**Hose-fed facade cleaning drone: product brief**

**Who needs it and why**
- Cleaning contractors who wash facades, signs and solar roofs up to about 15 m. Lifts and scaffolding are slow to set up and put people at height.
- The pump and water stay on the ground. The drone carries the spray to the wall.

**What it must do**
- Lift 15 m of filled hose, 1.5 kg.
- Spray at 200 bar, at least 5 l/min.
- Stay up for half an hour between stops.
- Jet angle adjustable on the ground over at least 35 degrees.
- With the spray set for longest reach and the aircraft level, the nozzle is at least 100 mm ahead of everything else.
- Withstand 105 N of push at the nozzle, from surges and a touch of the wall.
- Survive a landing of 2 g on one side.

**Limits**
- Take-off mass with hose: 10 kg.
- Width ready to work: 1,500 mm.
- Folds for a van. Energy is renewed on site without tools.
- Works in its own spray and in rain.
- Propellers facing the wall must not touch it.
- Holds its heading beside steel buildings and senses obstacles on all six sides.

**Fits with**
- Hose 10 mm outside, 5 mm bore, 250 bar, with a G1/4 swivel nut.
- Our 12 V, 1 A bayonet camera socket, under the nose.

**Volume and cost**
- 60 a year.
- Build cost below €9,000. Tooling below €20,000 in total.

**Shop and suppliers**
- A light-aircraft workshop with machining, sheet, tube, composite, printing and bonding work, and regular suppliers of castings, mouldings, forgings, extrusions, rubber, electronics and surface treatment.

---

## What the hose and jet ask of the aircraft

I budget 7.5 kg for the equipped aircraft, so take-off is 9.0 kg, or 88 N.

A size 02 fan tip passes 6.4 l/min at 200 bar. The water leaves at √(2 × 20 MPa / 1,000 kg/m³) = 200 m/s, so the recoil is 0.107 kg/s × 200 = 21 N. The aircraft leans atan(21/88) = 13 degrees against it with the full hose, and up to 16 degrees with little hose in the air. A bigger tip would clean faster but push harder.

The 105 N is a load for the structure only. No hovering aircraft of this mass holds it steadily.

## Staying up for half an hour

| Choice | Taken | Alternative | Why the alternative loses |
|---|---|---|---|
| Energy | two packs | power cable beside the hose | high voltage on a wet wall, and a reserve pack is still needed |
| Rotors | four, 533 mm | four, 380 mm | hover power rises 533/380 = 1.4 times |
| Lance | above the body | under the belly | collides with the camera socket and needs longer legs |
| Hose support | under the belly | at the nozzle | 15 N × 0.7 m = 10.5 N m of constant nose-down moment |
| Frame | two thin castings | milled from solid | most of the billet becomes swarf |

I allow 1,100 W in hover. At 45.6 V that is 24 A. Two 274 Wh packs feed the bus in parallel, each through an ideal diode and a lead sized for 24 A. If one pack drops out, the other has to carry those 24 A until the aircraft is down.

## Rotors that also trim the recoil

Each rotor lifts 22 N. Its ideal induced power is 140 W. With a figure of merit of 0.6 that becomes about 235 W, or 0.68 N m at 3,300 rpm. The direct-drive outrunner gives 0.9 N m continuously and 1.6 N m for seconds.

The recoil passes up to about 0.29 m from the estimated centre of mass. That is 6 N m, which moves 6 / 0.582 m = 10 N from the front pair to the rear pair. A rear motor then needs about 0.84 N m. That is only 7% under the continuous limit, on an assumed figure of merit and an estimated centre of mass, and at a take-off mass of 9.7 kg the need rises to about 0.9 N m, the whole limit. So it isn't shown to fit. Torque and winding heat have to be measured on a thrust stand before release; if they come out too high, the motor needs a taller stator.

Two 688 bearings carry each shaft. Lift pushes the bell toward the base, so the lower bearing bears through a spacer. The lower outer ring is bonded while a wave washer loads it, so no pressing force passes through the balls.

The rotors hang under the arms, which leaves the pods' tops free for antennas. The two satellite antennas stand 664 mm apart on the rear pods and give heading without relying on a compass near steel. The front discs are about 190 mm apart, and the lance swings down through that gap.

## Arms that fold but fly stiff

I design the arms for 55 N at each rotor. On the longer front arm that is 55 × 0.316 = 17.4 N m at the fold. The hinge pins run with 0.04 mm of play and would let the arm rock, so they only guide the fold. A screwed collar bridges the joint, wedges on a cone and takes the bending. Its fluted section sees about 17,400 / 3,990 = 4.4 MPa in bending, against about 60 MPa at acetal's yield. The cone's wedging stress and the creep under it still have to be worked out before release.

Ten turns move the collar back 20 mm and free the arm. A disc spring and a phenolic washer hold the arm where it is left. The pins screw out, so an arm can be replaced.

The frame and belly cover close into a box, which carries the arms' bending and twist. The frame's side walls are 1.8 mm and its plate 1.5 mm.

## Getting 200 bar to the nozzle

The lance has two jobs, so I separate them. Aluminium tubes of 30 and 25 mm carry the push. An 8 × 1.5 mm stainless pipe inside them carries the pressure. The 25 mm tube slides 150 mm and is locked by a cam lever.

The highest hoop stress among the water parts I make is round the tip's O-ring. There the holder is 13 mm across flats, and the gland opens to 11.2 mm at its mouth: at most 20 × (6.5² + 5.6²) / (6.5² − 5.6²) = 135 MPa.

At full reach 105 N along the jet acts 117 mm off the pivot, which gives 12 N m. A level push on the fully lowered lance gives about 45 N m. Two screws in curved slots, 30 mm from the pivot, lock the angle by friction. Each must hold 45 / (2 × 0.03) = 750 N, which takes about 1,900 N of clamping at a friction of 0.2 on two faces. Nylon creeps under that, so the lock needs toothed faces, which aren't in the model yet.

The hose is clipped below the belly. A cord takes its weight to the anchor's eye, 54 mm ahead of the rotors' centre, which adds 15 N × 0.054 m = 0.8 N m.

## Making sixty a year

The tooling limit decides most processes. Of the plastic parts, only the blades get injection moulds: 480 aerofoils a year, half of each hand, justify them. Upper covers and brackets are sintered in nylon, which allows bosses, ducts and snap catches without tools.

| Pieces | Material | Process and what it asks |
|---|---|---|
| Frame, belly cover | aluminium A356, T6 | investment cast; seats and holes cut after heat treatment |
| Nose, deck, top cover, pods, leg fittings, lance bracket | PA12 | nylon powder printing; inserts, nuts or thread-forming screws |
| Blades | PA6-GF30 | injection moulding; gate sunk on a flat of the root |
| Arm, leg and guard tubes | carbon fibre, crossed plies | sawn wet; arms then drilled, leg struts slotted, cut edges sealed with resin |
| Guard rails | aluminium 7075-T6 | sawn from rod, rolled to the curve |
| Forks, knuckles | aluminium 7075-T6 | turned, then milled |
| Motor bases, bells | aluminium 6061-T6 | turned; running fits in one chucking |
| Collars | acetal | turned |
| Shafts | stainless 420 | turned, hardened, ground |
| Lance tubes | aluminium 6061 | sawn; the inner one bent |
| Water pipe | stainless 316 | bent and threaded |
| Water fittings | stainless 303 | turned |
| Gaskets | foam | cut from sheet |

Aluminium tubes would be cheaper, but 189 cm³ × 1.2 g/cm³ = 0.23 kg heavier. Crossed plies keep the carbon from splitting at the peg holes. Adhesive and anodising part it from the aluminium knuckles, which would otherwise corrode in the spray. The steel tube pins could bridge the two, so they are driven in wet adhesive, which also covers their heads. The curved guard rails stay aluminium, because a sprung carbon rod would push their posts apart.

Packs, motor kits, bearings, sensors, radios, the blower, the hose fitting and the spray tip are bought.

## Keeping water out and wires whole

Each arm's power pair, signal wires and antenna coax run inside its tube, with slack at the fold and a gel grommet at each end. Foam gaskets close the pods and covers.

The processor's cooling air stays in its own duct. The aircraft works nose down, so a tube drains each front corner of the duct through the flank.

## Building and servicing it

1. Build the motors, pods and arms on the bench.
2. Bond the forks into the frame. Fit the radios, nose, spine and power board.
3. Pin the arms on, and draw each loom through as its pod goes on.
4. Fit the sensor deck, duct, covers, camera socket and legs.
5. Fit the packs and propellers, then the strap, hose anchor, lance and guards.

To change packs, the crew pinches the rear band off, turns one latch and slides both packs out.

## Check against the brief

| Target | Verdict |
|---|---|
| 10 kg at take-off | to be weighed: 9.0 kg in the budget, 9.7 kg if the aircraft comes out heavy, see below |
| 15 m of hose | missed until another 0.5 kg comes out of the aircraft: 10 m on first flights, see below |
| Half an hour | missed: 548 Wh / 1,100 W = 30 min only with the packs drained; a 20% reserve leaves 24 min |
| 200 bar, 5 l/min | flow met, 6.4 l/min; proof pressure and sealing to be tested, first at the nozzle holder |
| Jet angle over 35° | met, 41° |
| Nozzle 100 mm ahead | met; about 130 mm at the steepest setting |
| 105 N at the nozzle | to be tested, chiefly the nylon bracket and the angle lock, which must get its teeth first |
| 2 g on one side | to be tested at the nylon leg sockets |
| 1,500 mm width | met, about 1,310 mm over the guards |
| Folding; packs without tools | met; front guards come off before folding, with a hex key |
| Propellers clear of the wall | clear by shape at the front and outer front sides, where posts stand 19 mm outside the blade tips; bending in a bump to be tested |
| Spray and rain | to be tested |
| Heading, six-way sensing | fitted; to be tested beside tall walls |
| Hose and camera socket | met: G1/4 nipple, clip for 10 mm hose; 12 V, 1 A bayonet under the nose |
| 60 a year, €9,000, €20,000 tooling | not costed, which has to be done before release; printed covers, sawn tubes and few moulds serve it |

The weak spot is mass. With aluminium tubes, cast frame and wiring, the aircraft might reach about 8.4 kg; the carbon tubes bring that to 8.2 kg. I would hold first flights to 9.2 kg, which leaves 1.0 kg, or 10 m of hose at 0.1 kg/m. To carry all 15 m it must then come down to 9.2 − 1.5 = 7.7 kg. For that last 0.5 kg the printed parts must get lighter as well as the castings and wiring, and how much each can give has still to be worked out.

Four rotors also give no cover for a failed motor. The rear propellers have no guards. At 9.7 kg the 0.3 kg left would not carry even one spare rotor with its arm, so the kit needs barriers, not yet in the model, that keep everyone, crew included, away from below and around the aircraft until its rotors stop. Their distance has to be worked out for a fall from 15 m.

Half an hour with the reserve takes 1,100 × 0.5 / 0.8 = 688 Wh, before the bigger packs' own weight is lifted. Would you accept a pack change every 24 minutes instead?

The model that follows has neither the last 0.5 kg of weight savings nor bigger packs yet. I will not release the aircraft for work until you have agreed its flight time, the barrier distance is settled, the angle lock has its teeth, the tests and sums named above are done and it lifts all 15 m of hose.

design.py (build123d, millimetres) builds the pieces and their assembly, and ends with product, the parts list, where each made piece names the folder of its shop programs. Its other words: bodies: what moves as one, the first standing still; joins: how the copies of a body hold; joints: a tree, each at 0 in the pose drawn; stops: copies that meet at the end of a range; springs: their two ends; cables: drawn only; order: each copy with the way it comes from, and how far; show: about six seconds of the product at work; limbs: a latch, tab or flap that bends as part of its piece; carries: the load of its use; yearly: how many are made in a year; spec: the ratings, loads, sizes and flows of such a product; drives: what moves each axis; tools: tool points with their payload; balances: it walks, flies, swims or balances; harnesses: wires and cables with their ends, holds and runs, cut to length. Part 1 of 5:

FILE: design.py
"""Hose-fed facade cleaning drone: a folding quadcopter with a washing lance, a hose anchor and two propeller guards.

The nose points to -y; +x is the aircraft's left. Turned outlines are lists of (diameter, z).
"""
import math
from collections import namedtuple

from build123d import *


# Holes and fits
M3_CLEAR, M4_CLEAR = 3.4, 4.5
M3_INSERT, M4_INSERT, INSERT_L, INSERT_GRIP = 4, 5, 6, 0.05
PILOT, SMALL_PILOT, SMALL_CLEAR = 2.3, 1.7, 2.6  # for 2.9 and 2.2 thread-forming screws
HEAD_ROOM, BOSS_D = 6.2, 8
GLUE = 0.2  # on the diameter
SLIT = 0.8
TUBE_WALL = 1
GASKET_T, GASKET_ROOM = 2, 1.4
GROMMET_BORE, GROMMET_HOLE, GROMMET_D, BUNG_D, BUNG_BORE, BUNG_L = 2.8, 6, 9, 17.2, 5.3, 5
WAVE_H = 0.5  # wave washers as fitted
SEAM_W, SEAM_DEPTH = 0.8, 0.4
PEG_D, PEG_HOLE = 4.6, 5  # pegs that key the pods and guards to the arms

Arm = namedtuple("Arm", "name x y heading reach cant side droop hub folds hand")
ARM_Z, ARM_D = 272, 25
FRONT_X, FRONT_Y, FRONT_SWEEP, FRONT_REACH, FRONT_CANT = 363, -294, 31, 316, 3
REAR_X, REAR_Y, REAR_SWEEP, REAR_REACH = 317, 288, 34, 282
FOLD, FRONT_DROOP = 105, 20  # the front arms fold back and down, under the rear ones
ARMS = [
    Arm("front left", FRONT_X, FRONT_Y, -FRONT_SWEEP, FRONT_REACH, -FRONT_CANT, 1, FRONT_DROOP, -62, (-16, -54), -1),
    Arm("front right", -FRONT_X, FRONT_Y, 180 + FRONT_SWEEP, FRONT_REACH, FRONT_CANT, -1, FRONT_DROOP, 82, (4, 50), 1),
    Arm("rear left", REAR_X, REAR_Y, REAR_SWEEP, REAR_REACH, 0, -1, 0, -64, (0, 0), 1),
    Arm("rear right", -REAR_X, REAR_Y, 180 - REAR_SWEEP, REAR_REACH, 0, 1, 0, 46, (0, 0), -1),
]

# Arm fold: z runs along the arm from the pin, x toward the fold, y along the pin
STUB, STUB_R, STUB_END, STUB_SEAM, STUB_ROOT = 31, 5, -17, -41, -72
STUB_BACK, STUB_BORE_END = -46, -54  # the fork's seat
FORK_D, FORK_SPIGOT, FORK_BACK, FORK_END, FORK_BORE = 30.5, 24, -45, 22, 16
LOCK_PITCH, RELIEF_D, RELIEF_TO = 2, 22, 41  # the collar runs on M25 x 2
FORK_GAP, FORK_WALL, FORK_CORNER = 20, -13.4, 3  # the end wall stops the fold
CONE_FROM, CONE_TAPER = 10, 1 / 6  # the collar wedges on the fork's cone, and draws the tongue against its pins
FORK_SCREW_Z, FORK_SCREW_SEAT = -30, 14.5
PIN_D, PIN_L, PIN_BORE, PIN_HEAD, PIN_HEAD_T, PIN_KEY = 6.96, 4, 7, 12, 1.5, (4, 3)
PIN_THREAD, PIN_PITCH, PIN_THREAD_L, PIN_RELIEF, PIN_RELIEF_L, PIN_SPOT = 10, 0.75, 4, 8.8, 1.2, 12.4
# One pin squeezes a disc spring onto the tongue, and the tongue onto a friction washer: 1.8 N m of drag against the arm's 0.7
FRICTION_D, FRICTION_BORE, FRICTION_T, DISC_SPRING_H = 14, 7.2, 1.2, 0.9
PIN_SEATS = {1: FORK_GAP / 2 + PIN_THREAD_L, -1: FORK_GAP / 2 + PIN_THREAD_L - FRICTION_T + DISC_SPRING_H}
CLOCK_PIN, CLOCK_PIN_L, FRONT_CLOCK, REAR_CLOCK = 2.5, 3, 9, 18  # a drive pin sets the tube on the knuckle, and backs the bond
TONGUE_D, TONGUE_W, TONGUE_T, TONGUE_NOSE, TONGUE_END = 23, 18, FORK_GAP - 2 * FRICTION_T, 8.5, 25
WIRE_SLOT, WIRE_SLOT_END, KNUCKLE_BORE, KNUCKLE_HOLLOW, KNUCKLE_HOLLOW_Z = 9, 16, 13, 20, 45
KNUCKLE_D, KNUCKLE_STEP, TUBE_START, KNUCKLE_SPIGOT, KNUCKLE_END = 27.9, 37, 82, 22.8, 110
COLLAR_D, COLLAR_FROM, COLLAR_CONE, COLLAR_TO, COLLAR_NOSE, BEAD_D, BEAD_TO = 40, 8, 40, 50, 31, 37.5, 13
COLLAR_BORE, COLLAR_THREAD = 28, 39  # the bore bridges fork and knuckle
FLUTES, FLUTE_D, FLUTE_DEPTH = 16, 8, 0.8
DRAG_Z, DRAG_GROOVE_D, DRAG_GROOVE_W, DRAG_RING = 32, 24.6, 2.6, (24, 2)  # an O-ring keeps the collar from shaking loose
COLLAR_TURNS = 10  # until it frees the fork
FORK_TAIL = [(FORK_SPIGOT - 1, FORK_BACK), (FORK_SPIGOT, FORK_BACK + 0.5), (FORK_SPIGOT, STUB_END), (FORK_D - 1, STUB_END), (FORK_D, STUB_END + 0.5)]
FORK_HEAD = [(FORK_D, CONE_FROM), (FORK_D - CONE_TAPER * (FORK_END - 0.5 - CONE_FROM), FORK_END - 0.5), (COLLAR_BORE, FORK_END)]
PIN_OUTLINE = [(PIN_D - 1, -PIN_THREAD_L - PIN_L), (PIN_D, 0.5 - PIN_THREAD_L - PIN_L), (PIN_D, -PIN_THREAD_L), (PIN_THREAD - 0.8, -PIN_THREAD_L), (PIN_THREAD, 0.4 - PIN_THREAD_L),
               (PIN_THREAD, 0), (PIN_HEAD, 0), (PIN_HEAD, PIN_HEAD_T)]
KNUCKLE_HEAD = [(TONGUE_D, -TONGUE_NOSE), (TONGUE_D, TONGUE_END), (KNUCKLE_D - 1, TONGUE_END), (KNUCKLE_D, TONGUE_END + 0.5)]
KNUCKLE_TAIL = [(ARM_D, TUBE_START - 0.5), (ARM_D - 1, TUBE_START), (KNUCKLE_SPIGOT, TUBE_START), (KNUCKLE_SPIGOT, KNUCKLE_END - 1), (KNUCKLE_SPIGOT - 1, KNUCKLE_END)]
COLLAR_OUTSIDE = [(BEAD_D - 2, COLLAR_FROM), (BEAD_D, COLLAR_FROM + 1), (BEAD_D, BEAD_TO), (COLLAR_D, BEAD_TO + 1), (COLLAR_D, COLLAR_CONE), (COLLAR_NOSE, COLLAR_TO)]
COLLAR_INSIDE = [(FORK_D + CONE_TAPER * (CONE_FROM - COLLAR_FROM), COLLAR_FROM), (COLLAR_BORE, CONE_FROM + (FORK_D - COLLAR_BORE) / CONE_TAPER), (COLLAR_BORE, COLLAR_THREAD)]

# Motor pod: x runs outward along the arm, and the origin is where the rotor's axis meets the tube's
POD_ROWS = [(-30, -30, 31.5, 38, 15), (-18, -30, 31.5, 36, 13), (-4, -22, 31, 32, 11), (10, -1, 30, 26, 8), (22, 6.5, 29.5, 21, 6)]  # z, x from, x to, width, corner
POD_WALL, POD_FOOT, POD_TOP = 1.8, POD_ROWS[0][0], POD_ROWS[-1][0]
SLEEVE_D, SLEEVE_FROM, SLEEVE_TO, CAP_TO, POD_PEG_X = 31, -38, 5, 1, -14
SLEEVE_BEAD, POD_SEAM = 3, [(0, 0), (12, 0), (24, -20)]
CLAMP_SCREWS = [(x, y) for x in (-22.5, -5.5) for y in (-17, 17)]
CLAMP_BOSS_FOOT, CLAMP_BOSS_TOP, CLAMP_SEAT = -13, 9, 6
MOTOR_SCREWS = [(x, y) for x in (-13, 13) for y in (-24, 24)]
EAR_T, EAR_ROOT = 4, 5.6
TOWER_X, MOUTH, MOUTH_R, MOUTH_DEPTH = 18, (19, 17), 4, 7
LENS_SEAT, LENS_W, LENS_H, LENS_Z, LENS_T, LENS_LAP = 31.5, 12, 34, -2, 4, 2
POST_SCREW_Z = 18.5
POST_ROWS = [(22, 6.5, 29.5, 21, 6), (34, 8, 28.5, 19, 5.5), (85, 10.5, 25.5, 14, 4)]
POST_WALL = 1.5
STRIP_W, STRIP_L, STRIP_T, STRIP_TOP = 9, 76, 0.8, 83  # its socket stands out under the post's foot
RTK_D, RTK_TOP_D, RTK_FOOT, RTK_TOP, RTK_NECK, RTK_WALL = 50, 43, 33, 72, 30, 1.6
RTK_ELEMENT_D, RTK_ELEMENT_H, RTK_RIM = 30, 30, 4
ESC_L, ESC_W, ESC_R, ESC_X, ESC_LIFT, BOARD_T = 55, 32, 11, 0.5, 4, 1.6
ESC_SCREWS = [(7, 12.5), (7, -12.5)]
PHASE_X, PHASE_PITCH, PHASE_HOLE, PHASE_SEAL, PHASE_WIRE, FET_OFFSET = -15.5, 6, 4.5, 4.9, 2.9, 5.5  # each phase lead has a grommet of its own
GAP_PAD = ((-3, 3), (-9, 9), (POD_FOOT, POD_FOOT + 3.5))

# Motor: 60 x 9 stator, 24 slots, 28 magnets, two 688 bearings
MOTOR_D, BASE_UNDER, BELL_RIM, BELL_UNDER, BELL_SEAT = 65, -34, -48.5, -52.5, -53.5
STATOR_D, STATOR_H, STATOR_BORE, STATOR_YOKE, STATOR_TOP, SLOTS = 60, 9, 22, 38, -37, 24
STEM_D, STEM_SHOULDER, STEM_END, BASE_LIP = 21.96, 24, -48, 14
BEARING_D, BEARING_W, BEARING_SPLIT, SHAFT_D = 16, 5, 10.6, 8
BEARING_SEAT, BEARING_Z = 15.99, (-36, STEM_END)
BONDED_SEAT = 16.02  # the lower bearing comes on the rotor, and slides into the base with no load on its balls
RING_TOP, RING_BORE, MAGNET_BORE, MAGNETS = -34.6, 63.4, 60.6, 28
BELL_LIP, BELL_LIP_TOP, BELL_DISH, BELL_FLOOR, BELL_HUB, BELL_NOSE = 63.36, -46.6, 60, -49.5, 24, 10.4
VENTS, VENT_D, VENT_R = 6, 12, 21
SHAFT_PRESS, SHAFT_FOOT, SHAFT_TOP, CLIP_Z, CLIP_D, CLIP_GROOVE = 8.03, -56.5, -27.3, -29.5, 6, 0.75
BASE_OUTSIDE = [(STEM_D - 1, STEM_END), (STEM_D, STEM_END + 0.5), (STEM_D, STATOR_TOP), (STEM_SHOULDER, STATOR_TOP), (STEM_SHOULDER, BASE_UNDER),
                (MOTOR_D - 0.6, BASE_UNDER), (MOTOR_D, BASE_UNDER + 0.3), (MOTOR_D, POD_FOOT - 0.3), (MOTOR_D - 0.6, POD_FOOT)]
BASE_INSIDE = [(BEARING_D + 0.6, STEM_END), (BONDED_SEAT, STEM_END + 0.5), (BONDED_SEAT, BEARING_Z[0] - 0.5), (BEARING_SEAT, BEARING_Z[0]),
               (BEARING_SEAT, BEARING_Z[0] + BEARING_W), (BASE_LIP, BEARING_Z[0] + BEARING_W), (BASE_LIP, POD_FOOT)]
BELL_BACK = [(BELL_HUB, BELL_SEAT), (BELL_HUB, BELL_UNDER), (MOTOR_D - 2, BELL_UNDER), (MOTOR_D, BELL_UNDER + 1)]
BELL_FRONT = [(MOTOR_D, BELL_RIM), (BELL_LIP, BELL_RIM), (BELL_LIP, BELL_LIP_TOP - 0.3), (BELL_LIP - 0.6, BELL_LIP_TOP)]
SPACER_D, SPACER_BORE, THRUST_BORE = 15.9, 14, 8.1

# Propeller, 533 x 254
PIVOT_R, ROOT_R, ROOT_T, NECK_L, SHIM_T, PIVOT_HOLE = 20, 9, 5, 12, 0.5, 4.2
PIVOT_SLEEVE, PIVOT_RUN = 6, 6.2
GATE_FLAT = 0.8  # the mould's gate is sunk on a flat of the root, so its vestige clears the hub
HUB_L, HUB_W, HUB_T, HUB_LAND, HUB_PLATE_T, HUB_SCREW_R, HUB_PILOT = 58, 22, 5.5, 10.8, 2, 7.5, 8.1
HUB_UNDER = BELL_SEAT - HUB_T
LAND_UNDER = HUB_UNDER - ROOT_T - 2 * SHIM_T
BLADE_Z = (HUB_UNDER + LAND_UNDER) / 2
BLADE_SWING = 91
# From the pivot: span, leading edge y and z, chord, pitch angle, thickness, camber
BLADE_ROWS = [(NECK_L, 9, 0, 18, 0, 4.8, 0), (22, 9.5, 0.6, 22, 11, 4.6, 0.3), (36, 12, 2, 38, 23, 4.4, 1.4), (56, 14, 4, 53, 25, 4.2, 2.4),
              (88, 13.5, 4, 51, 20.5, 3.8, 2.4), (130, 12, 3.5, 42, 15, 3.2, 1.9), (178, 10, 3, 32, 11.5, 2.6, 1.4), (222, 7.5, 2.5, 23, 9.5, 2, 0.9), (246.5, 4, 2, 15, 8.5, 1.5, 0.5)]
BLADE_EDGE = 0.9

# Body: half plans as (x, y)
BELLY_Z, FRAME_FOOT, FRAME_TOP, BROW_Z, DECK_FOOT, DECK_TOP, ROOF_Z = 248, 256, 288, 367, 381, 407, 415
NOSE_Y, BULKHEAD_Y, TAIL_Y, HALF_W = -134, -35, 120, 68
FRAME_WALL, FRAME_PLATE, WALL, CORNER, CAST_R = 1.8, 1.5, 2, 7, 1
FRAME_UNDER, BELLY_FLOOR, BELLY_RIM = FRAME_TOP - FRAME_PLATE, BELLY_Z + FRAME_PLATE, FRAME_FOOT - GASKET_ROOM
FRAME_BOSS, FRAME_THREAD, FRAME_RIBS, RIB_DEPTH = 6.5, 7, (-20, 20), 6
TAIL_FACET = [(23, FRAME_FOOT), (15, FRAME_TOP - 4)]
FLANK_X = 60
FRAME_PLAN = [(38, NOSE_Y), (47, -117), (HALF_W, -100), (HALF_W, -38), (FLANK_X, -27), (FLANK_X, 32), (53, 96), (26, 126)]
NOSE_PLAN = [(38, NOSE_Y), (HALF_W, -103), (HALF_W, BULKHEAD_Y)]
DECK_PLAN = [(38, NOSE_Y), (HALF_W, -103), (HALF_W, 96), (36, TAIL_Y)]
ROOF_PLAN = [(32, -82), (58, -70), (58, 92), (32, 111)]
NOSE_SCREWS = [(x * s, y) for x, y in ((57, -45), (26, -125)) for s in (1, -1)]
DECK_SCREWS = [(x * s, y) for x, y in ((52, -43), (52, -90)) for s in (1, -1)]
SPINE_SCREWS = [(0, -26), (0, 26), (0, 76)]  # all from below, the last from above too
BELLY_SCREWS = [(x * s, y) for x, y in ((36, -124), (61.5, -90), (57, -34), (53.5, 32), (47.5, 86), (24, 118.5)) for s in (1, -1)]
WEEPS, WEEP_D = [(0, -126), (0, 118)], 2
ROOF_SCREWS = [(x * s, y) for x, y in ((52, -74), (52, 10), (52, 76)) for s in (1, -1)]
BROW_SCREWS = [(36, -125), (-36, -125)]  # they hold the cover down ahead of the lance's posts
ROOF_WELLS, PORT_LID, SCOOP_X, SCOOP_Y, SCOOP_DEPTH = [(60, -22), (60, 38), (56, 90)], (43, 3), (35, 48), (36, 70), 3.5
ROOF_SEAT, BELLY_SEAT, BELLY_WELL = 410, 252.5, 6.8
RIM_Z = DECK_TOP - GASKET_ROOM
BEAM_X, BEAM_Y, KEEL_X, KEEL_Y, KEEL_Z = (35, 50), (-116, 14), (37, 47), (-118, -80), 402  # beams in the top cover carry the lance
LOUVRES, LOUVRE_PITCH, LOUVRE_Y = 8, 7, (-104, -72)
RIBS, RIB_PITCH, RIB_Y = 7, 8, (-22, 72)
RAIL_X, RAIL_W, RAIL_H, RAIL_Y, RAIL_RAMP, GROOVE_FLARE = (18, 44), 2.5, 4, (-30, 92), 16, 3
PACK_W, PACK_H, PACK_L, PACK_X, PACK_FOOT = 63, 91, 148.4, 38, 289
SPINE_W, SPINE_END = 12, BULKHEAD_Y + PACK_L  # flush with the packs, so the sprung latch holds them home on their gaskets
PACK_PLUG_Z, PACK_PLUG_SCREW, PACK_PLUG, PLUG_FLANGE, PLUG_GASKET_T = 345, 17.5, (24, 12), 2.5, 3
PACK_WELL, PLUG_LAND, PACK_GRIP = 6.7, 4.6, (16, 32, 3.5)  # the connector's well, and a finger hold in each flank
PACK_LEAD_HOLE, TRUNK_HOLE = (37, -78), (0, -62)
LATCH_Z, LATCH_L, LATCH_T, LATCH_PIVOT = 338, 46, 7.5, 5
LATCH_TURN, LATCH_SPRING, LATCH_SCREWS = 90, (8.5, 2), (LATCH_Z - 21, LATCH_Z + 21)
DETENT_H, DETENT_W, STOP_PEG, STOP_PEG_L, STOP_PEG_R, STOP_PEG_PROUD = 0.6, 1.6, 2, 8, 5.5, 2.5

# Sensors
EYE_D, RANGER_D, RANGER_PITCH, WINDOW_PLAY = 12, 9, 12, 0.3
FAR_PLAY = 0.8  # the ranger's windows locate a sensor set; those of its eyes and lamps take up the scatter, and its elastic adhesive fills them
PILOT_CAMERA, PILOT_LENS_D, BEZEL_D = (-10, 387.5), 22, 32
FRONT_RANGER, FRONT_EYE, FRONT_EYE_Y, FRONT_BAR_Y = (18.5, 387), (50, 387.5), -127, -108
REAR_EYE, REAR_EYE_Y, REAR_BAR_Y = (49, 396), 115, 98
SIDE_SET_Y, SIDE_EYE, SIDE_EYE_Z, SIDE_RANGER_Z = -6, 86, 390, 398
FLAT_EYE, FLAT_LAMP, LAMP_D, FLAT_SET_W, UP_SET_Y, DOWN_SET_Y = 44, 25, 16, 19, 88, 54
BEACON_D, TOP_BEACON_Y, BOTTOM_BEACON_Y = 12, 17, 80

# Electronics
POWER_W, POWER_L, POWER_Y, POWER_Z = 96, 90, -5, 280
POWER_SCREWS = [(x * s, y) for x, y in ((24.5, -43), (43, 35)) for s in (1, -1)]
LOOM_PLUG_X = 13
POWER_SOCKETS = {"arm 1": ("J7", 23, -33), "arm 2": ("J8", -23, -33), "arm 3": ("J9", 23, 22), "arm 4": ("J10", -23, 22), "flight": ("J11", 2, -32), "core": ("J12", 4, -21),
                 "radio": ("J13", -12, -21), "gimbal": ("J14", 20.5, -21), "receiver": ("J15", 0, 22), "down": ("J16", -23, -21), "beacon": ("J17", -33, 22)}  # reference, x, y
FLIGHT_TRUNK = ["+5V_FC", "VSENSE", "RTK_RX", "RTK_TX", "M1", "M2", "M3", "M4", "TLM", "RC", "GND"]
SOCKET_NETS = {"flight": FLIGHT_TRUNK, "core": ["+12V_CORE", "+12V_SENSORS", "CAN_P", "CAN_N", "VIDEO_P", "VIDEO_N", "DOWN_P", "DOWN_N", "RADIO_P", "RADIO_N", "GND", "GND"],
               "radio": ["+5V_RADIO", "RADIO_N", "RADIO_P", "RC", "GND"], "gimbal": ["+12V_GIMBAL", "VIDEO_N", "VIDEO_P", "CAN_N", "CAN_P", "GND"],
               "receiver": ["+5V_RTK", "RTK_TX", "RTK_RX", "GND"], "down": ["+5V_DOWN", "DOWN_N", "DOWN_P", "GND"], "beacon": ["+5V_BEACON", "GND"],
               **{f"arm {k}": [f"M{k}", "GND", "TLM"] for k in (1, 2, 3, 4)}}
PACK_DATA = [["SCL", "SDA", f"NTC{k}", f"BAY{k}"] for k in (1, 2)]  # the bay's resistor gives a pack its address on the bus
FLIGHT_LINK, FLIGHT_SOCKETS, PACK_SOCKET = ["FC_TX", "FC_RX", "GND"], ((-4, 16), (12, 16)), (17, 1)
ESC_SUPPLY, ESC_SIGNAL, WIRE_HOLE = (13.8, 2.3), (12.5, -8), 2.15
FLIGHT_W, FLIGHT_Y, GEL, GEL_H, GEL_PITCH = 42, -97, 9, 6, 30
MODULE_W, MODULE_L, MODULE_H, RADIO_Y, RECEIVER_Y = 32, 24, 7, -114, 106
MODULE_PORTS, MODULE_COAX, MODULE_SOCKET, COAX_H = -8, 11, 2, 1.25
CORE_W, CORE_L, CORE_Y, CORE_Z, CHIP, CHIP_H = 84, 90, 18, 387.5, 30, 3
CORE_SCREWS = [(x, CORE_Y + y) for x in (-38, 38) for y in (-41, 41)]
CORE_SOCKET_X, DECK_WINDOW = 37, (38, -52)
CORE_SOCKETS = {"trunk": (-1, -9, 12), "pilot": (-1, 8, 4), "right": (-1, 26, 4), "up": (-1, 40, 4),
                "flight": (1, -14, 3), "fan": (1, -3, 2), "front": (1, 8, 4), "left": (1, 26, 4), "beacon": (1, 40, 2), "rear": (1, 51, 4)}  # side, y, pins
SOCKET_H = 4.2
SINK_W, SINK_L, SINK_BASE, SINK_H, SINK_FINS, SINK_FIN = 44, 44, 3, 16, 8, 1.6
FAN_W, FAN_H, FAN_Y = 40, 10, -77
# Cooling air and spray stay in a duct under the louvres, sealed from the electronics. The aircraft works nose down, so a tube drains each front corner through the flank
DUCT_W, DUCT_Y, DUCT_R, DUCT_FOOT, DUCT_FLOOR, CHIP_PAD_T = 58, (-106, 76), 4, 391.5, 393.2, 1.5
DUCT_SCREWS = [(x, y) for x in (-33, 33) for y in (-87, 69)]
DRAIN, DRAIN_FALL, DRAIN_L, DRAIN_D, DRAIN_BORE, DRAIN_BOSS = (27, -101.8, 394), 10, 40, 6, 4, 9
DRAIN_SEAT = 1.5  # the shoulder on which a tube stops
BAFFLE_Y = (FAN_Y + FAN_W / 2, FAN_Y + FAN_W / 2 + WALL)
FAN_LEAD, BEACON_LEAD_Z = (-72, 399), 411

# Legs: z runs up the strut from the skid's axis
SKID_X, SKID_Z, SKID_D, SKID_L, SKID_CAP_D, SKID_CAP_L = 194.5, 12, 20, 306, 24, 14
SPLAY, STRUT_D, STRUT_FROM, STRUT_TO = 25.5, 24, 13, 276
TEE_D, TEE_TOP, TEE_SLEEVE, TEE_L = 28, 38, 23.4, 52
SOCKET_D, SOCKET_FROM, SOCKET_LUG, SOCKET_LUG_W = 30, 235, (-15.5, 241), 13
SKIRT_D, SKIRT_FROM = 26.5, 212
KEY_W, KEY_L = 8, 16  # slots in both ends of the strut keep the skid in line
FLANGE_T, FLANGE_W = 7, 50
LEG_SCREWS = [(y, z) for y in FRAME_RIBS for z in (280, 260)]  # into the ends of the frame's ribs

# Gimbal connector, one side
STRUT_ROD, EYE_RING, EYE_T, DAMPER_D, DAMPER_NECK, DAMPER_HALF = 6, 14, 3, 14, 6, 7
GIMBAL_SCREW, GIMBAL_KNEE, GIMBAL_NODE = (15.5, -137.5, 277.5), (27, -143, 271), (46, -163, 237)
GIMBAL_BACK, GIMBAL_FOOT = (47, -106, 236), (38, -100)
DAMPERS = [((63.5, -192, 203.5), (0.46, -0.3, 0.83)), ((56, -84, 210), (0.35, 0.2, 0.9))]  # centre, axis
SPIDER_KNEES = [(33, -168, 219), (30, -116, 222)]
GIMBAL_Y, SPIDER_Z, SPIDER_D, GIMBAL_D, GIMBAL_NECK = -146, 221, 42, 34, 28
GIMBAL_PORT, GIMBAL_SEAT = (13, 10.5), 4

# Guard, in the pod's frame
GUARD_R, GUARD_ANGLE, GUARD_POST, GUARD_RAIL, GUARD_TIE = 290, 58.5, 9, 2.5, 4
RAIL_LEVELS, RAIL_SOCKET, RAIL_SOCKET_L, RAIL_SHORT, RAIL_PLAY = (-19, -58, -99), 6, 18, 0.8, 0.3
THICK_SPOKE, THICK_Y, THICK_Z, THICK_FROM = 10, -24, -19, -88
THIN_SPOKE, THIN_ROOT, ELBOW_Z, TIE_Z, POST_FOOT = 6, (-66, 32, 0), -10, -107, -112
GUARD_RINGS, GUARD_RING_D, GUARD_RING_W, GUARD_SCREW, GUARD_BAR = (-83, -45), 32, 9, (-64, 18), 9

# Strap, anchor and pack band
STRAP_Y, STRAP_X, STRAP_T, STRAP_JOINT = (-66, -48), 70, 5.5, 304
LUG_X, LUG_BACK, LUG_TOP, STRAP_SCREW = 85, -36, 336, (75.5, -60)
WELL_MOUTH = 265  # up to here the wells of the strap's screws are open to the side, so their walls end square
BAND_X, BAND_T, BAND_FOOT, BAND_H, BAND_DROP, BAND_FRONT = 78, 4, 308, 24, 8, -54
BAND_PLAY = 0.9  # behind the packs
CATCH_ROOT, CATCH_W, CATCH_T, BARB_H, BARB_L, CATCH_BEND = -4, 14, 2.2, 1.5, 6, 2.2
BUTTON_Y, BUTTON_H, LEAD_IN = (-33, -21), 3.5, 1.5
CATCH_Z = BAND_FOOT + BAND_H / 2
ANCHOR_APEX, ANCHOR_EYE_Z, ANCHOR_EYE = 206, 229, 17
HOSE_D, GRIP_AT, GRIP_WAY = 10, (18, -28, 190), (0, -0.8, -0.6)
HOSE_CLIP_D, HOSE_CLIP_W, HOSE_CLIP_TAB, HOSE_CLIP_REACH, HORN_D, HORN_ROOT = 14, 9, 1, 12.5, 12, (-53, 213)  # DIN 3016 clip on a horn of the anchor

# Lance: z runs forward from the pivot, y up
LANCE_Y, LANCE_Z, LANCE_DIP = -114, 459, 2
LANCE_RANGE, LANCE_TRAVEL = [-11.3, 30], 150
QUADRANT_R, QUADRANT_ANGLE, QUADRANT_BOSS, QUADRANT_RIM, WASHER_T = 30, 35, 10, 7, 0.8  # two screws in curved slots lock the pitch
LANCE_POSTS = [(x, y) for x in (-40, 40) for y in (-102, -38)]
LANCE_POST_D, LANCE_POST_H, BRACKET_T, BRACKET_Y, CHEEK_X, CHEEK_T, CHEEK_R = 11, 12, 5, (-129, -30), 30, 6, 8
SADDLE_D, SADDLE_Z, TRUNNION_X, TRUNNION_D, STUD_L, SADDLE_SCREW = 37, (-54, 14), 22.5, 15, 34, (20, -38)
OUTER_D, OUTER_Z, INNER_D, INNER_FROM = 30, (-66, 320), 25, -46
BEND_Z, BEND_R, BEND, NECK_RUN = 400, 100, 12, 22
LOCK_SLEEVE, LOCK_RING, LOCK_Z, LOCK_ROLL = 36, 32, (292, 322, 342), 150
LOCK_BOLT_X, LOCK_BOLT_Z, LOCK_LUG, LOCK_LUG_END, LOCK_SLIT, LOCK_BORE, JAW_ROOT = 22, 333, 6.5, 28, 3, 25.3, -7
CAM_R, CAM_THROW, LEVER_W, BARREL_D, CAM_BOLT_L = 8.5, 2, 16, 7, 30
# The shut cam loads six disc springs, 6 free. The jaws are drawn free: they close 1.1 onto the tube, which leaves 250 N in the bolt
CAM_SPRINGS, CAM_SPRINGS_H = 12, 4.2
PIPE_D, PIPE_WALL, PIPE_FROM, PIPE_TO, PIPE_THREAD = 8, 1.5, -72, 127, 12  # M8 x 1 at both ends
INLET_Z = PIPE_FROM + PIPE_THREAD
SEAL_D, SEAL_BORE = 6.8, 4.5  # each end of the pipe crushes a copper ring on its port's floor
PLUG_D, PLUG_L, PIPE_HOLE, END_CAP_T, END_CAP_BORE = 27.8, 10, 8.2, 4, 21
SLIDER_D, STOP_RING_BORE, STOP_RING_L, FERRULE_SPIGOT = 27.6, 25.2, 15, 20
BUSH_SPIGOT, FERRULE_D, FERRULE_L = 22.8, 27, 14
NOZZLE_ROOT, NOZZLE_D, HEAD_D, HEAD_FROM, NOZZLE_END, NOZZLE_RIBS = 28, 35, 36, 128, 164, 12
HOLDER_Z, HOLDER_FLATS, SPANNER_ROOM = (115, 156), 13, 19
TIP_THREAD, WATER_BORE, PORT_TAPPED, PORT_DRILLED = 10, 5, 14, 16
TIP_RING, TIP_GLAND, TIP_GLAND_L, ORIFICE = (8, 1.5), 10.4, 2, 0.9  # the tip seals on an O-ring
GLAND_MOUTH, GLAND_LEAD_IN = 11.2, 20  # a cone leads the O-ring into its gland
INLET_D, INLET_L, INLET_SHOULDER, INLET_FLATS, INLET_FLATS_L, INLET_RELIEF, INLET_RELIEF_L = 17, 34, 22, 14, 8, 11, 2.5
HOSE_END_L, HOSE_NUT = 17, 9
G14_D, G14_PITCH, G14_CONE = 13.157, 1.337, 10.4  # G1/4, ISO 228, with the 60 degree sealing cone of ISO 8434-6


# ---------------------------------------------------------------- features
CUT = Mode.SUBTRACT
SIDES = (1, -1)
ON_FACE = (Align.CENTER, Align.CENTER, Align.MIN)


def rod(start, end, d, mode=Mode.ADD):
    """A round boss or hole between two points."""
    way = Vector(end) - Vector(start)
    with Locations(Plane(start, z_dir=way)):
        Cylinder(d / 2, way.length, align=ON_FACE, mode=mode)


def posts(places, z0, z1, d, mode=Mode.ADD):
    """A pattern of upright bosses or holes."""
    with Locations(*[(x, y, min(z0, z1)) for x, y in places]):
        Cylinder(d / 2, abs(z1 - z0), align=ON_FACE, mode=mode)


def block(xs, ys, zs, mode=Mode.ADD):
    """A pad or pocket between two values on each axis."""
    with Locations((sum(xs) / 2, sum(ys) / 2, sum(zs) / 2)):
        Box(*(abs(b - a) for a, b in (xs, ys, zs)), mode=mode)


def shape(points, radius=0, on=Plane.XY, inset=0):
    """A closed outline with rounded corners."""
    turn = sum(a[0] * b[1] - a[1] * b[0] for a, b in zip(points, points[1:] + points[:1]))
    with BuildSketch(on) as sketch:
        Polygon(*(points if turn > 0 else points[::-1]), align=None)
        if inset:
            offset(amount=-inset, kind=Kind.INTERSECTION)
        if radius:
            fillet(sketch.vertices(), radius)
    return sketch.sketch


def pad(width, height, radius, on=Plane.XY, at=(0, 0)):
    """A rounded rectangle; a slot where the radius is half its narrow side."""
    with BuildSketch(on) as sketch:
        with Locations(at):
            if 2 * radius < min(width, height):
                RectangleRounded(width, height, radius)
            else:
                SlotOverall(max(width, height), min(width, height), rotation=0 if width > height else 90)
    return sketch.sketch


def level(z):
    return Plane.XY.offset(z)


def across(y):
    """The plane of x and z at y; it faces the nose."""
    return Plane.XZ.offset(-y)


def whole(half):
    return half + [(-x, y) for x, y in reversed(half)]


def plan(half, z, inset=0):
    """The body's outline at a height."""
    return shape(whole(half), max(CORNER - inset, 3), level(z), inset)


def turned(outline, mode=Mode.ADD):
    """Revolves (diameter, z) points about z."""
    revolve(shape([(d / 2, z) for d, z in outline], on=Plane.XZ), Axis.Z, mode=mode)


def sections(rows, wall=0):
    return [pad(x1 - x0 - 2 * wall, width - 2 * wall, r - wall, level(z), ((x0 + x1) / 2, 0)) for z, x0, x1, width, r in rows]


def nut_pocket(at, way, flats, depth):
    with BuildSketch(Plane(at, z_dir=way)) as sketch:
        RegularPolygon(flats / 2, 6, major_radius=False)
    extrude(sketch.sketch, depth, mode=CUT)


def mirrored(point, side):
    return Vector(point[0] * side, *point[1:])


def make_ring(d, bore, z0, z1):
    """Any plain tube, spacer or washer."""
    with BuildPart() as part:
        with BuildSketch(level(z0)):
            Circle(d / 2)
            if bore:
                Circle(bore / 2, mode=CUT)
        extrude(amount=z1 - z0)
    return part.part


# ---------------------------------------------------------------- places
def arm_place(arm):
    return Pos(arm.x, arm.y, ARM_Z) * Rot(0, 0, arm.heading)


def stub_plane(arm):
    """At the fold's pin: z along the arm, y up."""
    return Plane(arm_place(arm) * Plane.YZ.offset(-arm.reach).location)


def point(place, *xyz):
    return [round(v, 3) for v in (place * Pos(*xyz)).position]


def way(place, *xyz):
    return [round(v, 6) for v in (place * Pos(*xyz)).position - place.position]


def aimed(at, toward):
    return Plane(at, z_dir=toward).location


FLIP = Rot(180, 0, 0)
HINGES = [stub_plane(a).location * Rot(0, 0, -a.droop if a.side > 0 else 180 + a.droop) for a in ARMS]
PODS = [arm_place(a) * Rot(a.cant, 0, 0) for a in ARMS]
HUBS = [pod * Rot(0, 0, a.hub) for a, pod in zip(ARMS, PODS)]
PIVOTS = [[hub * Rot(0, 0, 180 * k) * Pos(PIVOT_R, 0, BLADE_Z) * Rot(0, 0, a.folds[k]) for k in (0, 1)] for a, hub in zip(ARMS, HUBS)]
LEG = Pos(SKID_X, 0, SKID_Z) * Rot(0, -SPLAY, 0)
FLANKS = [Rot(0, 0, 0), Rot(0, 0, 180)]
DAMPER_PLACES = [aimed(mirrored(at, s), mirrored(axis, s)) for s in SIDES for at, axis in DAMPERS]
LANCE = Pos(0, LANCE_Y, LANCE_Z) * Rot(90 + LANCE_DIP, 0, 0)
NECK = Pos(0, -BEND_R, BEND_Z) * Rot(BEND, 0, 0) * Pos(0, BEND_R, NECK_RUN)
LOCK = LANCE * Rot(0, 0, LOCK_ROLL)
CAM = LOCK * Pos(LOCK_BOLT_X, -(LOCK_LUG + CAM_R + CAM_THROW), LOCK_BOLT_Z)
RADIO, RECEIVER = Pos(0, RADIO_Y, FRAME_UNDER) * FLIP, Pos(0, RECEIVER_Y, FRAME_UNDER) * Rot(0, 180, 0)
GRIP = Plane(GRIP_AT, x_dir=(1, 0, 0), z_dir=GRIP_WAY).location
QUADRANT = (-QUADRANT_R * math.sin(math.radians(QUADRANT_ANGLE)), -QUADRANT_R * math.cos(math.radians(QUADRANT_ANGLE)))
BRACKET_Z = ROOF_Z + LANCE_POST_H
DRAINS = [Pos(mirrored(DRAIN, s)) * Rot(0, s * (90 + DRAIN_FALL), 0) for s in SIDES]
CLOCK_PINS = [pod * Pos(TUBE_START + (FRONT_CLOCK if a.y < 0 else REAR_CLOCK) - a.reach, 0, -ARM_D / 2) * FLIP for a, pod in zip(ARMS, PODS)]
MID_ANGLE = math.degrees(math.asin(THICK_Y / GUARD_R))


def fork_screw_place(arm, hinge):
    return hinge * aimed((0, arm.side * FORK_SCREW_SEAT, FORK_SCREW_Z), (0, arm.side, 0))


def on_guard(angle, z):
    return Vector(GUARD_R * math.cos(math.radians(angle)), GUARD_R * math.sin(math.radians(angle)), z)


def thin_spoke_line(side):
    """Root and direction of a guard's thin spoke."""
    root = Vector(THIN_ROOT[0], THIN_ROOT[1] * side, THIN_ROOT[2])
    return root, (on_guard(GUARD_ANGLE * side, ELBOW_Z) - root).normalized()


THIN_SPOKE_L = round((on_guard(GUARD_ANGLE, ELBOW_Z) - Vector(THIN_ROOT)).length + 4)
THICK_SPOKE_L = round(on_guard(MID_ANGLE, 0).X - 5 - THICK_FROM)
GUARD_TIE_L = round(2 * on_guard(GUARD_ANGLE, 0).Y + 7)
RAIL_ANGLE = GUARD_ANGLE - RAIL_SHORT


# ---------------------------------------------------------------- body
def wall_bosses(z0, z1, d):
    """The bosses of the belly's screws, each run out into the nearest wall."""
    wall = plan(FRAME_PLAN, z0, FRAME_WALL - 0.5).wire()
    for x, y in BELLY_SCREWS:
        centre = Vector(x, y, z0)
        reach = wall.closest_points(centre)[0] - centre
        with Locations(Plane(centre, x_dir=reach, z_dir=(0, 0, 1))):
            block((0, reach.length), (-WALL, WALL), (0, z1 - z0))
    posts(BELLY_SCREWS, z0, z1, d)


def frame_room():
    return plan(FRAME_PLAN, FRAME_FOOT, FRAME_WALL)


def tail_facet():
    return shape(whole(TAIL_FACET), on=across(FRAME_PLAN[-1][1]))


def make_frame_casting():
    """With the belly cover it forms a closed box, which takes the arms' bending and twist."""
    with BuildPart() as part:
        for arm in ARMS:
            seam = stub_plane(arm).offset(STUB_SEAM)
            extrude(pad(STUB, STUB, STUB_R, stub_plane(arm).offset(STUB_ROOT)), STUB_END - STUB_ROOT)
            extrude(pad(STUB + 2, STUB + 2, STUB_R, seam) - pad(STUB - 2 * SEAM_DEPTH, STUB - 2 * SEAM_DEPTH, STUB_R - SEAM_DEPTH, seam), SEAM_W, mode=CUT)
        extrude(plan(FRAME_PLAN, FRAME_FOOT), FRAME_TOP - FRAME_FOOT)
        extrude(tail_facet(), SEAM_DEPTH, mode=CUT)
        with BuildPart(mode=CUT) as hollow:
            extrude(frame_room(), FRAME_UNDER - FRAME_FOOT)
            fillet(hollow.edges().group_by(Axis.Z)[-1], CAST_R)
            for arm in ARMS:  # it leaves the forks' seats
                extrude(pad(STUB - 2, 2 * STUB, STUB_R, stub_plane(arm).offset(STUB_BACK), (0, STUB / 2 + 1)), STUB_END - STUB_BACK, mode=CUT)
        for arm, hinge in zip(ARMS, HINGES):
            with BuildSketch(Plane(fork_screw_place(arm, hinge))):
                Circle(BOSS_D / 2)
            extrude(amount=BOSS_D, dir=(0, 0, 1), mode=CUT)
        # Ribs, bosses, cable windows and the packs' rails
        wall_bosses(FRAME_FOOT, FRAME_UNDER, FRAME_BOSS)
        posts(POWER_SCREWS, POWER_Z, FRAME_UNDER, FRAME_BOSS)
        for y in FRAME_RIBS:
            block((1 - FLANK_X, FLANK_X - 1), (y - FRAME_PLATE / 2, y + FRAME_PLATE / 2), (FRAME_TOP - RIB_DEPTH, FRAME_UNDER))
        extrude(pad(20, 16, 4, level(FRAME_UNDER), TRUNK_HOLE), FRAME_PLATE, mode=CUT)
        for s in SIDES:
            for y in FRAME_RIBS:
                extrude(pad(FRAME_THREAD - 1, FRAME_BOSS, CAST_R, level(FRAME_FOOT), (s * (FLANK_X - FRAME_THREAD / 2), y)), FRAME_UNDER - FRAME_FOOT)
            x, _, z = mirrored(GIMBAL_SCREW, s)
            extrude(pad(FRAME_BOSS, FRAME_THREAD - 1, CAST_R, level(FRAME_UNDER), (x, NOSE_Y + FRAME_THREAD / 2)), z - FRAME_BOSS / 2 - FRAME_UNDER)
            extrude(pad(20, 24, 4, level(FRAME_UNDER), mirrored(PACK_LEAD_HOLE, s)), FRAME_PLATE, mode=CUT)
            for x in RAIL_X:  # a ramp at each rail's end lifts the pack onto it
                side = [(RAIL_Y[0], FRAME_TOP), (RAIL_Y[1], FRAME_TOP), (RAIL_Y[1] - RAIL_RAMP, FRAME_TOP + RAIL_H), (RAIL_Y[0], FRAME_TOP + RAIL_H)]
                extrude(shape(side, on=Plane.YZ.offset(s * x)), RAIL_W / 2, both=True)
    return part.part


def drill_holes(holes):
    for at, along, d, depth, *_ in holes:
        rod(at, Vector(at) + Vector(along) * depth, d, CUT)


Drilled = namedtuple("Drilled", "at along d depth tapped", defaults=[False])
FORK_SEATS = [Drilled(point(hinge, 0, 0, STUB_END + 1), way(hinge, 0, 0, -1), FORK_SPIGOT + GLUE, STUB_END + 1 - STUB_BORE_END) for hinge in HINGES]
FRAME_HOLES = [
    *[Drilled(point(place, 0, 0, 1), way(place, 0, 0, -1), M3_CLEAR, FRAME_THREAD) for place in map(fork_screw_place, ARMS, HINGES)],
    *[Drilled((x, y, FRAME_TOP), (0, 0, -1), M3_CLEAR, 2 * FRAME_PLATE) for x, y in NOSE_SCREWS + SPINE_SCREWS],
    *[Drilled((x, y, FRAME_FOOT), (0, 0, 1), 3, FRAME_THREAD + 1, True) for x, y in BELLY_SCREWS],
    *[Drilled((x, y, POWER_Z), (0, 0, 1), 3, FRAME_THREAD - 1.8, True) for x, y in POWER_SCREWS],
    *[Drilled((s * FLANK_X, y, z), (-s, 0, 0), 3, FRAME_THREAD + 1, True) for s in SIDES for y, z in LEG_SCREWS],
    *[Drilled((s * GIMBAL_SCREW[0], NOSE_Y, GIMBAL_SCREW[2]), (0, 1, 0), 3, FRAME_THREAD + 1, True) for s in SIDES],
]
GIMBAL_FEET = [(s * GIMBAL_FOOT[0], GIMBAL_FOOT[1]) for s in SIDES]
BELLY_HOLES = [
    *[Drilled((x, y, FRAME_FOOT), (0, 0, -1), M3_CLEAR, FRAME_THREAD) for x, y in BELLY_SCREWS],
    *[Drilled((x, y, BELLY_Z), (0, 0, 1), 3, FRAME_THREAD + 1, True) for x, y in GIMBAL_FEET],
]


def make_frame():
    casting = make_frame_casting()
    with BuildPart() as part:
        add(casting)
        drill_holes(FORK_SEATS + FRAME_HOLES)
    return part.part


def flat_set_windows(y, z0, z1):
    """Windows for the upward or downward sensor set."""
    for x, d in ((FLAT_EYE, EYE_D + FAR_PLAY), (FLAT_LAMP, LAMP_D + FAR_PLAY), (RANGER_PITCH / 2, RANGER_D + WINDOW_PLAY)):
        posts([(s * x, y) for s in SIDES], z0, z1, d, CUT)


def belly_hollow():
    return [plan(FRAME_PLAN, BELLY_FLOOR, 5), plan(FRAME_PLAN, BELLY_RIM, WALL)]


def make_belly_casting():
    with BuildPart() as part:
        loft([plan(FRAME_PLAN, BELLY_Z, 4), plan(FRAME_PLAN, BELLY_RIM)], ruled=True)
        with BuildPart(mode=CUT):  # the hollow leaves the bosses and two ribs
            loft(belly_hollow(), ruled=True)
            posts(BELLY_SCREWS, BELLY_FLOOR, BELLY_RIM, BOSS_D + 2, CUT)
            posts(GIMBAL_FEET, BELLY_FLOOR, BELLY_RIM, FRAME_BOSS, CUT)
            posts([(0, GIMBAL_FOOT[1])], BELLY_FLOOR, BELLY_Z + WALL, GROMMET_D + 2, CUT)
            for y in FRAME_RIBS:
                block((-HALF_W, HALF_W), (y - FRAME_PLATE / 2, y + FRAME_PLATE / 2), (BELLY_FLOOR, BELLY_FLOOR + WALL), CUT)
        posts(BELLY_SCREWS, BELLY_RIM, FRAME_FOOT, FRAME_BOSS + 1)  # they bear on the frame's, and limit the gasket's squeeze
        posts(BELLY_SCREWS, BELLY_Z, BELLY_SEAT, BELLY_WELL, CUT)
        flat_set_windows(DOWN_SET_Y, BELLY_Z, BELLY_FLOOR)
        posts([(0, BOTTOM_BEACON_Y)], BELLY_Z, BELLY_FLOOR, BEACON_D + WINDOW_PLAY, CUT)
        posts([(0, GIMBAL_FOOT[1])], BELLY_Z, BELLY_RIM, GROMMET_HOLE, CUT)  # for the gimbal lead
        posts(WEEPS, BELLY_Z, BELLY_FLOOR, WEEP_D, CUT)
    return part.part


def make_belly_cover():
    casting = make_belly_casting()
    with BuildPart() as part:
        add(casting)
        drill_holes(BELLY_HOLES)
    return part.part


def make_belly_gasket():
    with BuildPart() as part:
        extrude(plan(FRAME_PLAN, 0), GASKET_T)
        extrude(plan(FRAME_PLAN, 0, WALL), GASKET_T, mode=CUT)
    return part.part


def brow():
    """The side view of all that lies over the seam between nose shell and sensor deck."""
    points = [(NOSE_Y - 9, BROW_Z), (NOSE_Y + 6, BROW_Z), (NOSE_PLAN[1][1] - 2, DECK_FOOT), (TAIL_Y + 9, DECK_FOOT), (TAIL_Y + 9, ROOF_Z), (NOSE_Y - 9, ROOF_Z)]
    return shape(points, on=Plane.YZ)


CHEEK_SCREW, PANEL_EDGE = (42, -130, 327), (53, -118.5)
CHEEK_BOSS = 13

def make_nose_shell():
    # Its seams to the frame and the sensor deck, and the pack connectors' flanges, are bedded in sealant
    with BuildPart() as part:
        extrude(plan(NOSE_PLAN, FRAME_TOP), DECK_FOOT - FRAME_TOP)
        extrude(plan(NOSE_PLAN, FRAME_TOP, WALL), DECK_FOOT - FRAME_TOP, mode=CUT)
        extrude(plan(NOSE_PLAN, FRAME_TOP) - plan(FRAME_PLAN, FRAME_TOP, 5), WALL)  # the foot lies on the frame all round
        posts([(s * PANEL_EDGE[0], PANEL_EDGE[1]) for s in SIDES], FRAME_TOP, DECK_FOOT, SEAM_W + SEAM_DEPTH, CUT)
        extrude(brow(), HALF_W + 1, both=True, mode=CUT)
        # Bosses at foot and head, each tied to the flank or the front wall
        for places, z0, z1 in ((NOSE_SCREWS, FRAME_TOP, FRAME_TOP + 12), (DECK_SCREWS, DECK_FOOT - 12, DECK_FOOT)):
            for x, y in places:
                if abs(x) > NOSE_PLAN[0][0]:
                    block((x, math.copysign(HALF_W - 1, x)), (y - 2, y + 2), (z0, z1))
                else:
                    block((x - 2, x + 2), (NOSE_Y + 1, y), (z0, z1))
            posts(places, z0, z1, BOSS_D)
            posts(places, z0, z1, PILOT, CUT)
        for s in SIDES:
            x, y, z = mirrored(CHEEK_SCREW, s)
            rod((x, y, z), (x, y + 11, z), CHEEK_BOSS)
            with BuildPart():  # inside, the boss runs on into the wall, so the head's pocket is blind and lets no spray in
                rod((x, y, z), (x, NOSE_Y, z), CHEEK_BOSS)
                extrude(plan(NOSE_PLAN, FRAME_TOP, WALL / 2), DECK_FOOT - FRAME_TOP, mode=Mode.INTERSECT)
            rod((x, y, z), (x, y - 6, z), 8, CUT)
            rod((x, y, z), (x, y + 8, z), SMALL_PILOT, CUT)
            # Window and bosses for a pack's connector
            extrude(pad(PACK_PLUG[0] + 0.5, PACK_PLUG[1] + 0.5, 1, across(BULKHEAD_Y), (s * PACK_X, PACK_PLUG_Z)), WALL, mode=CUT)
            for x in (s * PACK_X - PACK_PLUG_SCREW, s * PACK_X + PACK_PLUG_SCREW):
                rod((x, BULKHEAD_Y, PACK_PLUG_Z), (x, BULKHEAD_Y - 9, PACK_PLUG_Z), BOSS_D)
                rod((x, BULKHEAD_Y, PACK_PLUG_Z), (x, BULKHEAD_Y - 9, PACK_PLUG_Z), PILOT, CUT)
    return part.part


LATCH = Pos(0, SPINE_END, LATCH_Z) * Rot(-90, 0, 0)
LATCH_PEG = LATCH * Rot(0, 0, LATCH_TURN / 2) * Pos(STOP_PEG_R, 0, STOP_PEG_PROUD - STOP_PEG_L)


def detents(place, inner, outer, mode=Mode.ADD):
    """Four ridges or notches round the latch's pivot."""
    for k in range(4):
        section = Plane(place * Rot(0, 0, LATCH_TURN * k) * Plane.YZ.offset(inner).location)
        extrude(shape([(-DETENT_W / 2, 0), (DETENT_W / 2, 0), (0, DETENT_H)], on=section), outer - inner, mode=mode)


def make_spine():
    height, middle = DECK_FOOT - FRAME_TOP, (DECK_FOOT + FRAME_TOP) / 2
    with BuildPart() as part:
        block((-SPINE_W / 2, SPINE_W / 2), (BULKHEAD_Y, SPINE_END), (FRAME_TOP, DECK_FOOT))
        for (_, y0), (_, y1) in zip(SPINE_SCREWS, SPINE_SCREWS[1:]):  # windows
            extrude(pad(y1 - y0 - 12, height - 14, 8, Plane.YZ, ((y0 + y1) / 2, middle)), SPINE_W, both=True, mode=CUT)
        extrude(pad(18, height - 14, 6, Plane.YZ, (SPINE_END - 22, middle)), SPINE_W, both=True, mode=CUT)
        posts(SPINE_SCREWS, FRAME_TOP, FRAME_TOP + 13, PILOT, CUT)
        posts(SPINE_SCREWS[-1:], DECK_FOOT - 13, DECK_FOOT, PILOT, CUT)
        rod((0, SPINE_END, LATCH_Z), (0, SPINE_END - INSERT_L - 2, LATCH_Z), M4_INSERT, CUT)
        detents(LATCH, LATCH_PIVOT / 2 + 0.5, SPINE_W / 2)
        with Locations(LATCH_PEG):
            posts([(0, 0)], 0, STOP_PEG_L, STOP_PEG + GLUE, CUT)
        for z in LATCH_SCREWS:
            rod((0, SPINE_END, z), (0, SPINE_END - WALL, z), M4_CLEAR + 0.5, CUT)
            rod((0, SPINE_END, z), (0, SPINE_END - 10, z), SMALL_PILOT, CUT)
    return part.part


def make_latch():
    """It rides up over the detents against its spring; a peg in a curved groove stops it locked and open."""
    play = math.degrees(WINDOW_PLAY / 2 / STOP_PEG_R)
    with BuildPart() as part:
        extrude(pad(LATCH_L, SPINE_W, 4), LATCH_T + 4)
        fillet(part.edges().group_by(Axis.Z)[-1], 2)
        block((-6.5, 6.5), (-SPINE_W, SPINE_W), (LATCH_T, LATCH_T + 4), CUT)
        posts([(0, 0)], 0, LATCH_T, LATCH_PIVOT + 0.3, CUT)
        posts([(0, 0)], LATCH_T + WAVE_H - LATCH_SPRING[1], LATCH_T, LATCH_SPRING[0] + 1, CUT)
        detents(Location(), 0, SPINE_W / 2 + 0.5, CUT)
        with BuildLine(mode=Mode.PRIVATE) as track:
            CenterArc((0, 0), STOP_PEG_R, play - LATCH_TURN / 2, LATCH_TURN - 2 * play)
        with BuildSketch():
            SlotArc(track.wire(), STOP_PEG + WINDOW_PLAY)
        extrude(amount=STOP_PEG_PROUD + 0.5, mode=CUT)
    return part.part


def make_sensor_deck():
    floor = DECK_FOOT + WALL
    with BuildPart() as part:
        extrude(plan(DECK_PLAN, BROW_Z), DECK_TOP - BROW_Z)
        extrude(brow(), HALF_W + 1, both=True, mode=Mode.INTERSECT)
        # Hoods of the eyes and bezels of the nose
        for s in SIDES:
            with Locations(aimed((s * FRONT_EYE[0], FRONT_EYE_Y, FRONT_EYE[1]), (0, 1, 0))):
                Cone(8, 10, 17, align=ON_FACE)
            with Locations(aimed((s * REAR_EYE[0], REAR_EYE_Y, REAR_EYE[1]), (0, -1, 0))):
                Cone(8, 10, 15, align=ON_FACE)
        with Locations(aimed((PILOT_CAMERA[0], NOSE_Y, PILOT_CAMERA[1]), (0, -1, 0))):
            Cone(BEZEL_D / 2 + 1, BEZEL_D / 2 - 1, 3, align=ON_FACE)
        loft([pad(18, 31, 9, across(NOSE_Y), FRONT_RANGER), pad(14, 27, 7, across(NOSE_Y - 2.5), FRONT_RANGER)])
        extrude(plan(DECK_PLAN, floor, WALL), DECK_TOP - floor, mode=CUT)
        extrude(plan(DECK_PLAN, BROW_Z, WALL).face().split(across(FRONT_BAR_Y + 12)), floor - BROW_Z, mode=CUT)
        split(bisect_by=level(RIM_Z), keep=Keep.BOTTOM)
        # Windows
        rod((PILOT_CAMERA[0], NOSE_Y - 4, PILOT_CAMERA[1]), (PILOT_CAMERA[0], NOSE_Y + 4, PILOT_CAMERA[1]), PILOT_LENS_D + WINDOW_PLAY, CUT)
        rod((PILOT_CAMERA[0], NOSE_Y - 4, PILOT_CAMERA[1]), (PILOT_CAMERA[0], NOSE_Y - 1.5, PILOT_CAMERA[1]), PILOT_LENS_D + 4, CUT)
        for s in SIDES:
            z = FRONT_RANGER[1] + s * RANGER_PITCH / 2
            rod((FRONT_RANGER[0], NOSE_Y - 4, z), (FRONT_RANGER[0], NOSE_Y + 4, z), RANGER_D + WINDOW_PLAY, CUT)
            rod((s * FRONT_EYE[0], NOSE_Y, FRONT_EYE[1]), (s * FRONT_EYE[0], FRONT_BAR_Y, FRONT_EYE[1]), EYE_D + FAR_PLAY, CUT)
            rod((s * REAR_EYE[0], TAIL_Y, REAR_EYE[1]), (s * REAR_EYE[0], REAR_BAR_Y, REAR_EYE[1]), EYE_D + FAR_PLAY, CUT)
            rod((s * RANGER_PITCH / 2, TAIL_Y, REAR_EYE[1]), (s * RANGER_PITCH / 2, REAR_BAR_Y, REAR_EYE[1]), RANGER_D + WINDOW_PLAY, CUT)
            for y, z, d in ((s * SIDE_EYE, SIDE_EYE_Z, EYE_D + FAR_PLAY), (s * RANGER_PITCH / 2, SIDE_RANGER_Z, RANGER_D + WINDOW_PLAY)):
                rod((-HALF_W, SIDE_SET_Y + y, z), (HALF_W, SIDE_SET_Y + y, z), d, CUT)
        # Ribs, bosses, screw holes, the drains and the cable windows
        for (x, back), (_, front) in zip(DECK_SCREWS[:2], DECK_SCREWS[2:]):
            block((x - 2, x + 2), (front + 4, back - 4), (floor, floor + 14))
        posts(ROOF_SCREWS, floor, DECK_TOP, BOSS_D - 1)
        for x, y in BROW_SCREWS:
            block((x - math.copysign(3.5, x), x), (NOSE_Y + 1, y), (DECK_TOP - 13, RIM_Z))
            block((x, x + math.copysign(8, x)), (y - 1, y + 2), (DECK_TOP - 10, RIM_Z))
        posts(BROW_SCREWS, DECK_TOP - 13, DECK_TOP, BOSS_D - 1)
        posts(ROOF_SCREWS + BROW_SCREWS, DECK_TOP - 12, DECK_TOP, PILOT, CUT)
        for places, top in ((CORE_SCREWS, CORE_Z), (DUCT_SCREWS, DUCT_FOOT)):
            posts(places, floor, top, BOSS_D - 2)
            posts(places, top - 5.4, top, SMALL_PILOT, CUT)
        with Locations(*DRAINS):
            posts([(0, 0)], 0, DRAIN_L + 3, DRAIN_D + GLUE, CUT)
        posts(DECK_SCREWS + SPINE_SCREWS[-1:], DECK_FOOT, floor, M3_CLEAR, CUT)
        for s in SIDES:
            extrude(pad(14, 22, 4, level(DECK_FOOT), (s * DECK_WINDOW[0], DECK_WINDOW[1])), WALL, mode=CUT)
    return part.part


def duct_plan(z, inset=0):
    return pad(DUCT_W - 2 * inset, DUCT_Y[1] - DUCT_Y[0] - 2 * inset, DUCT_R - inset, level(z), (0, sum(DUCT_Y) / 2))
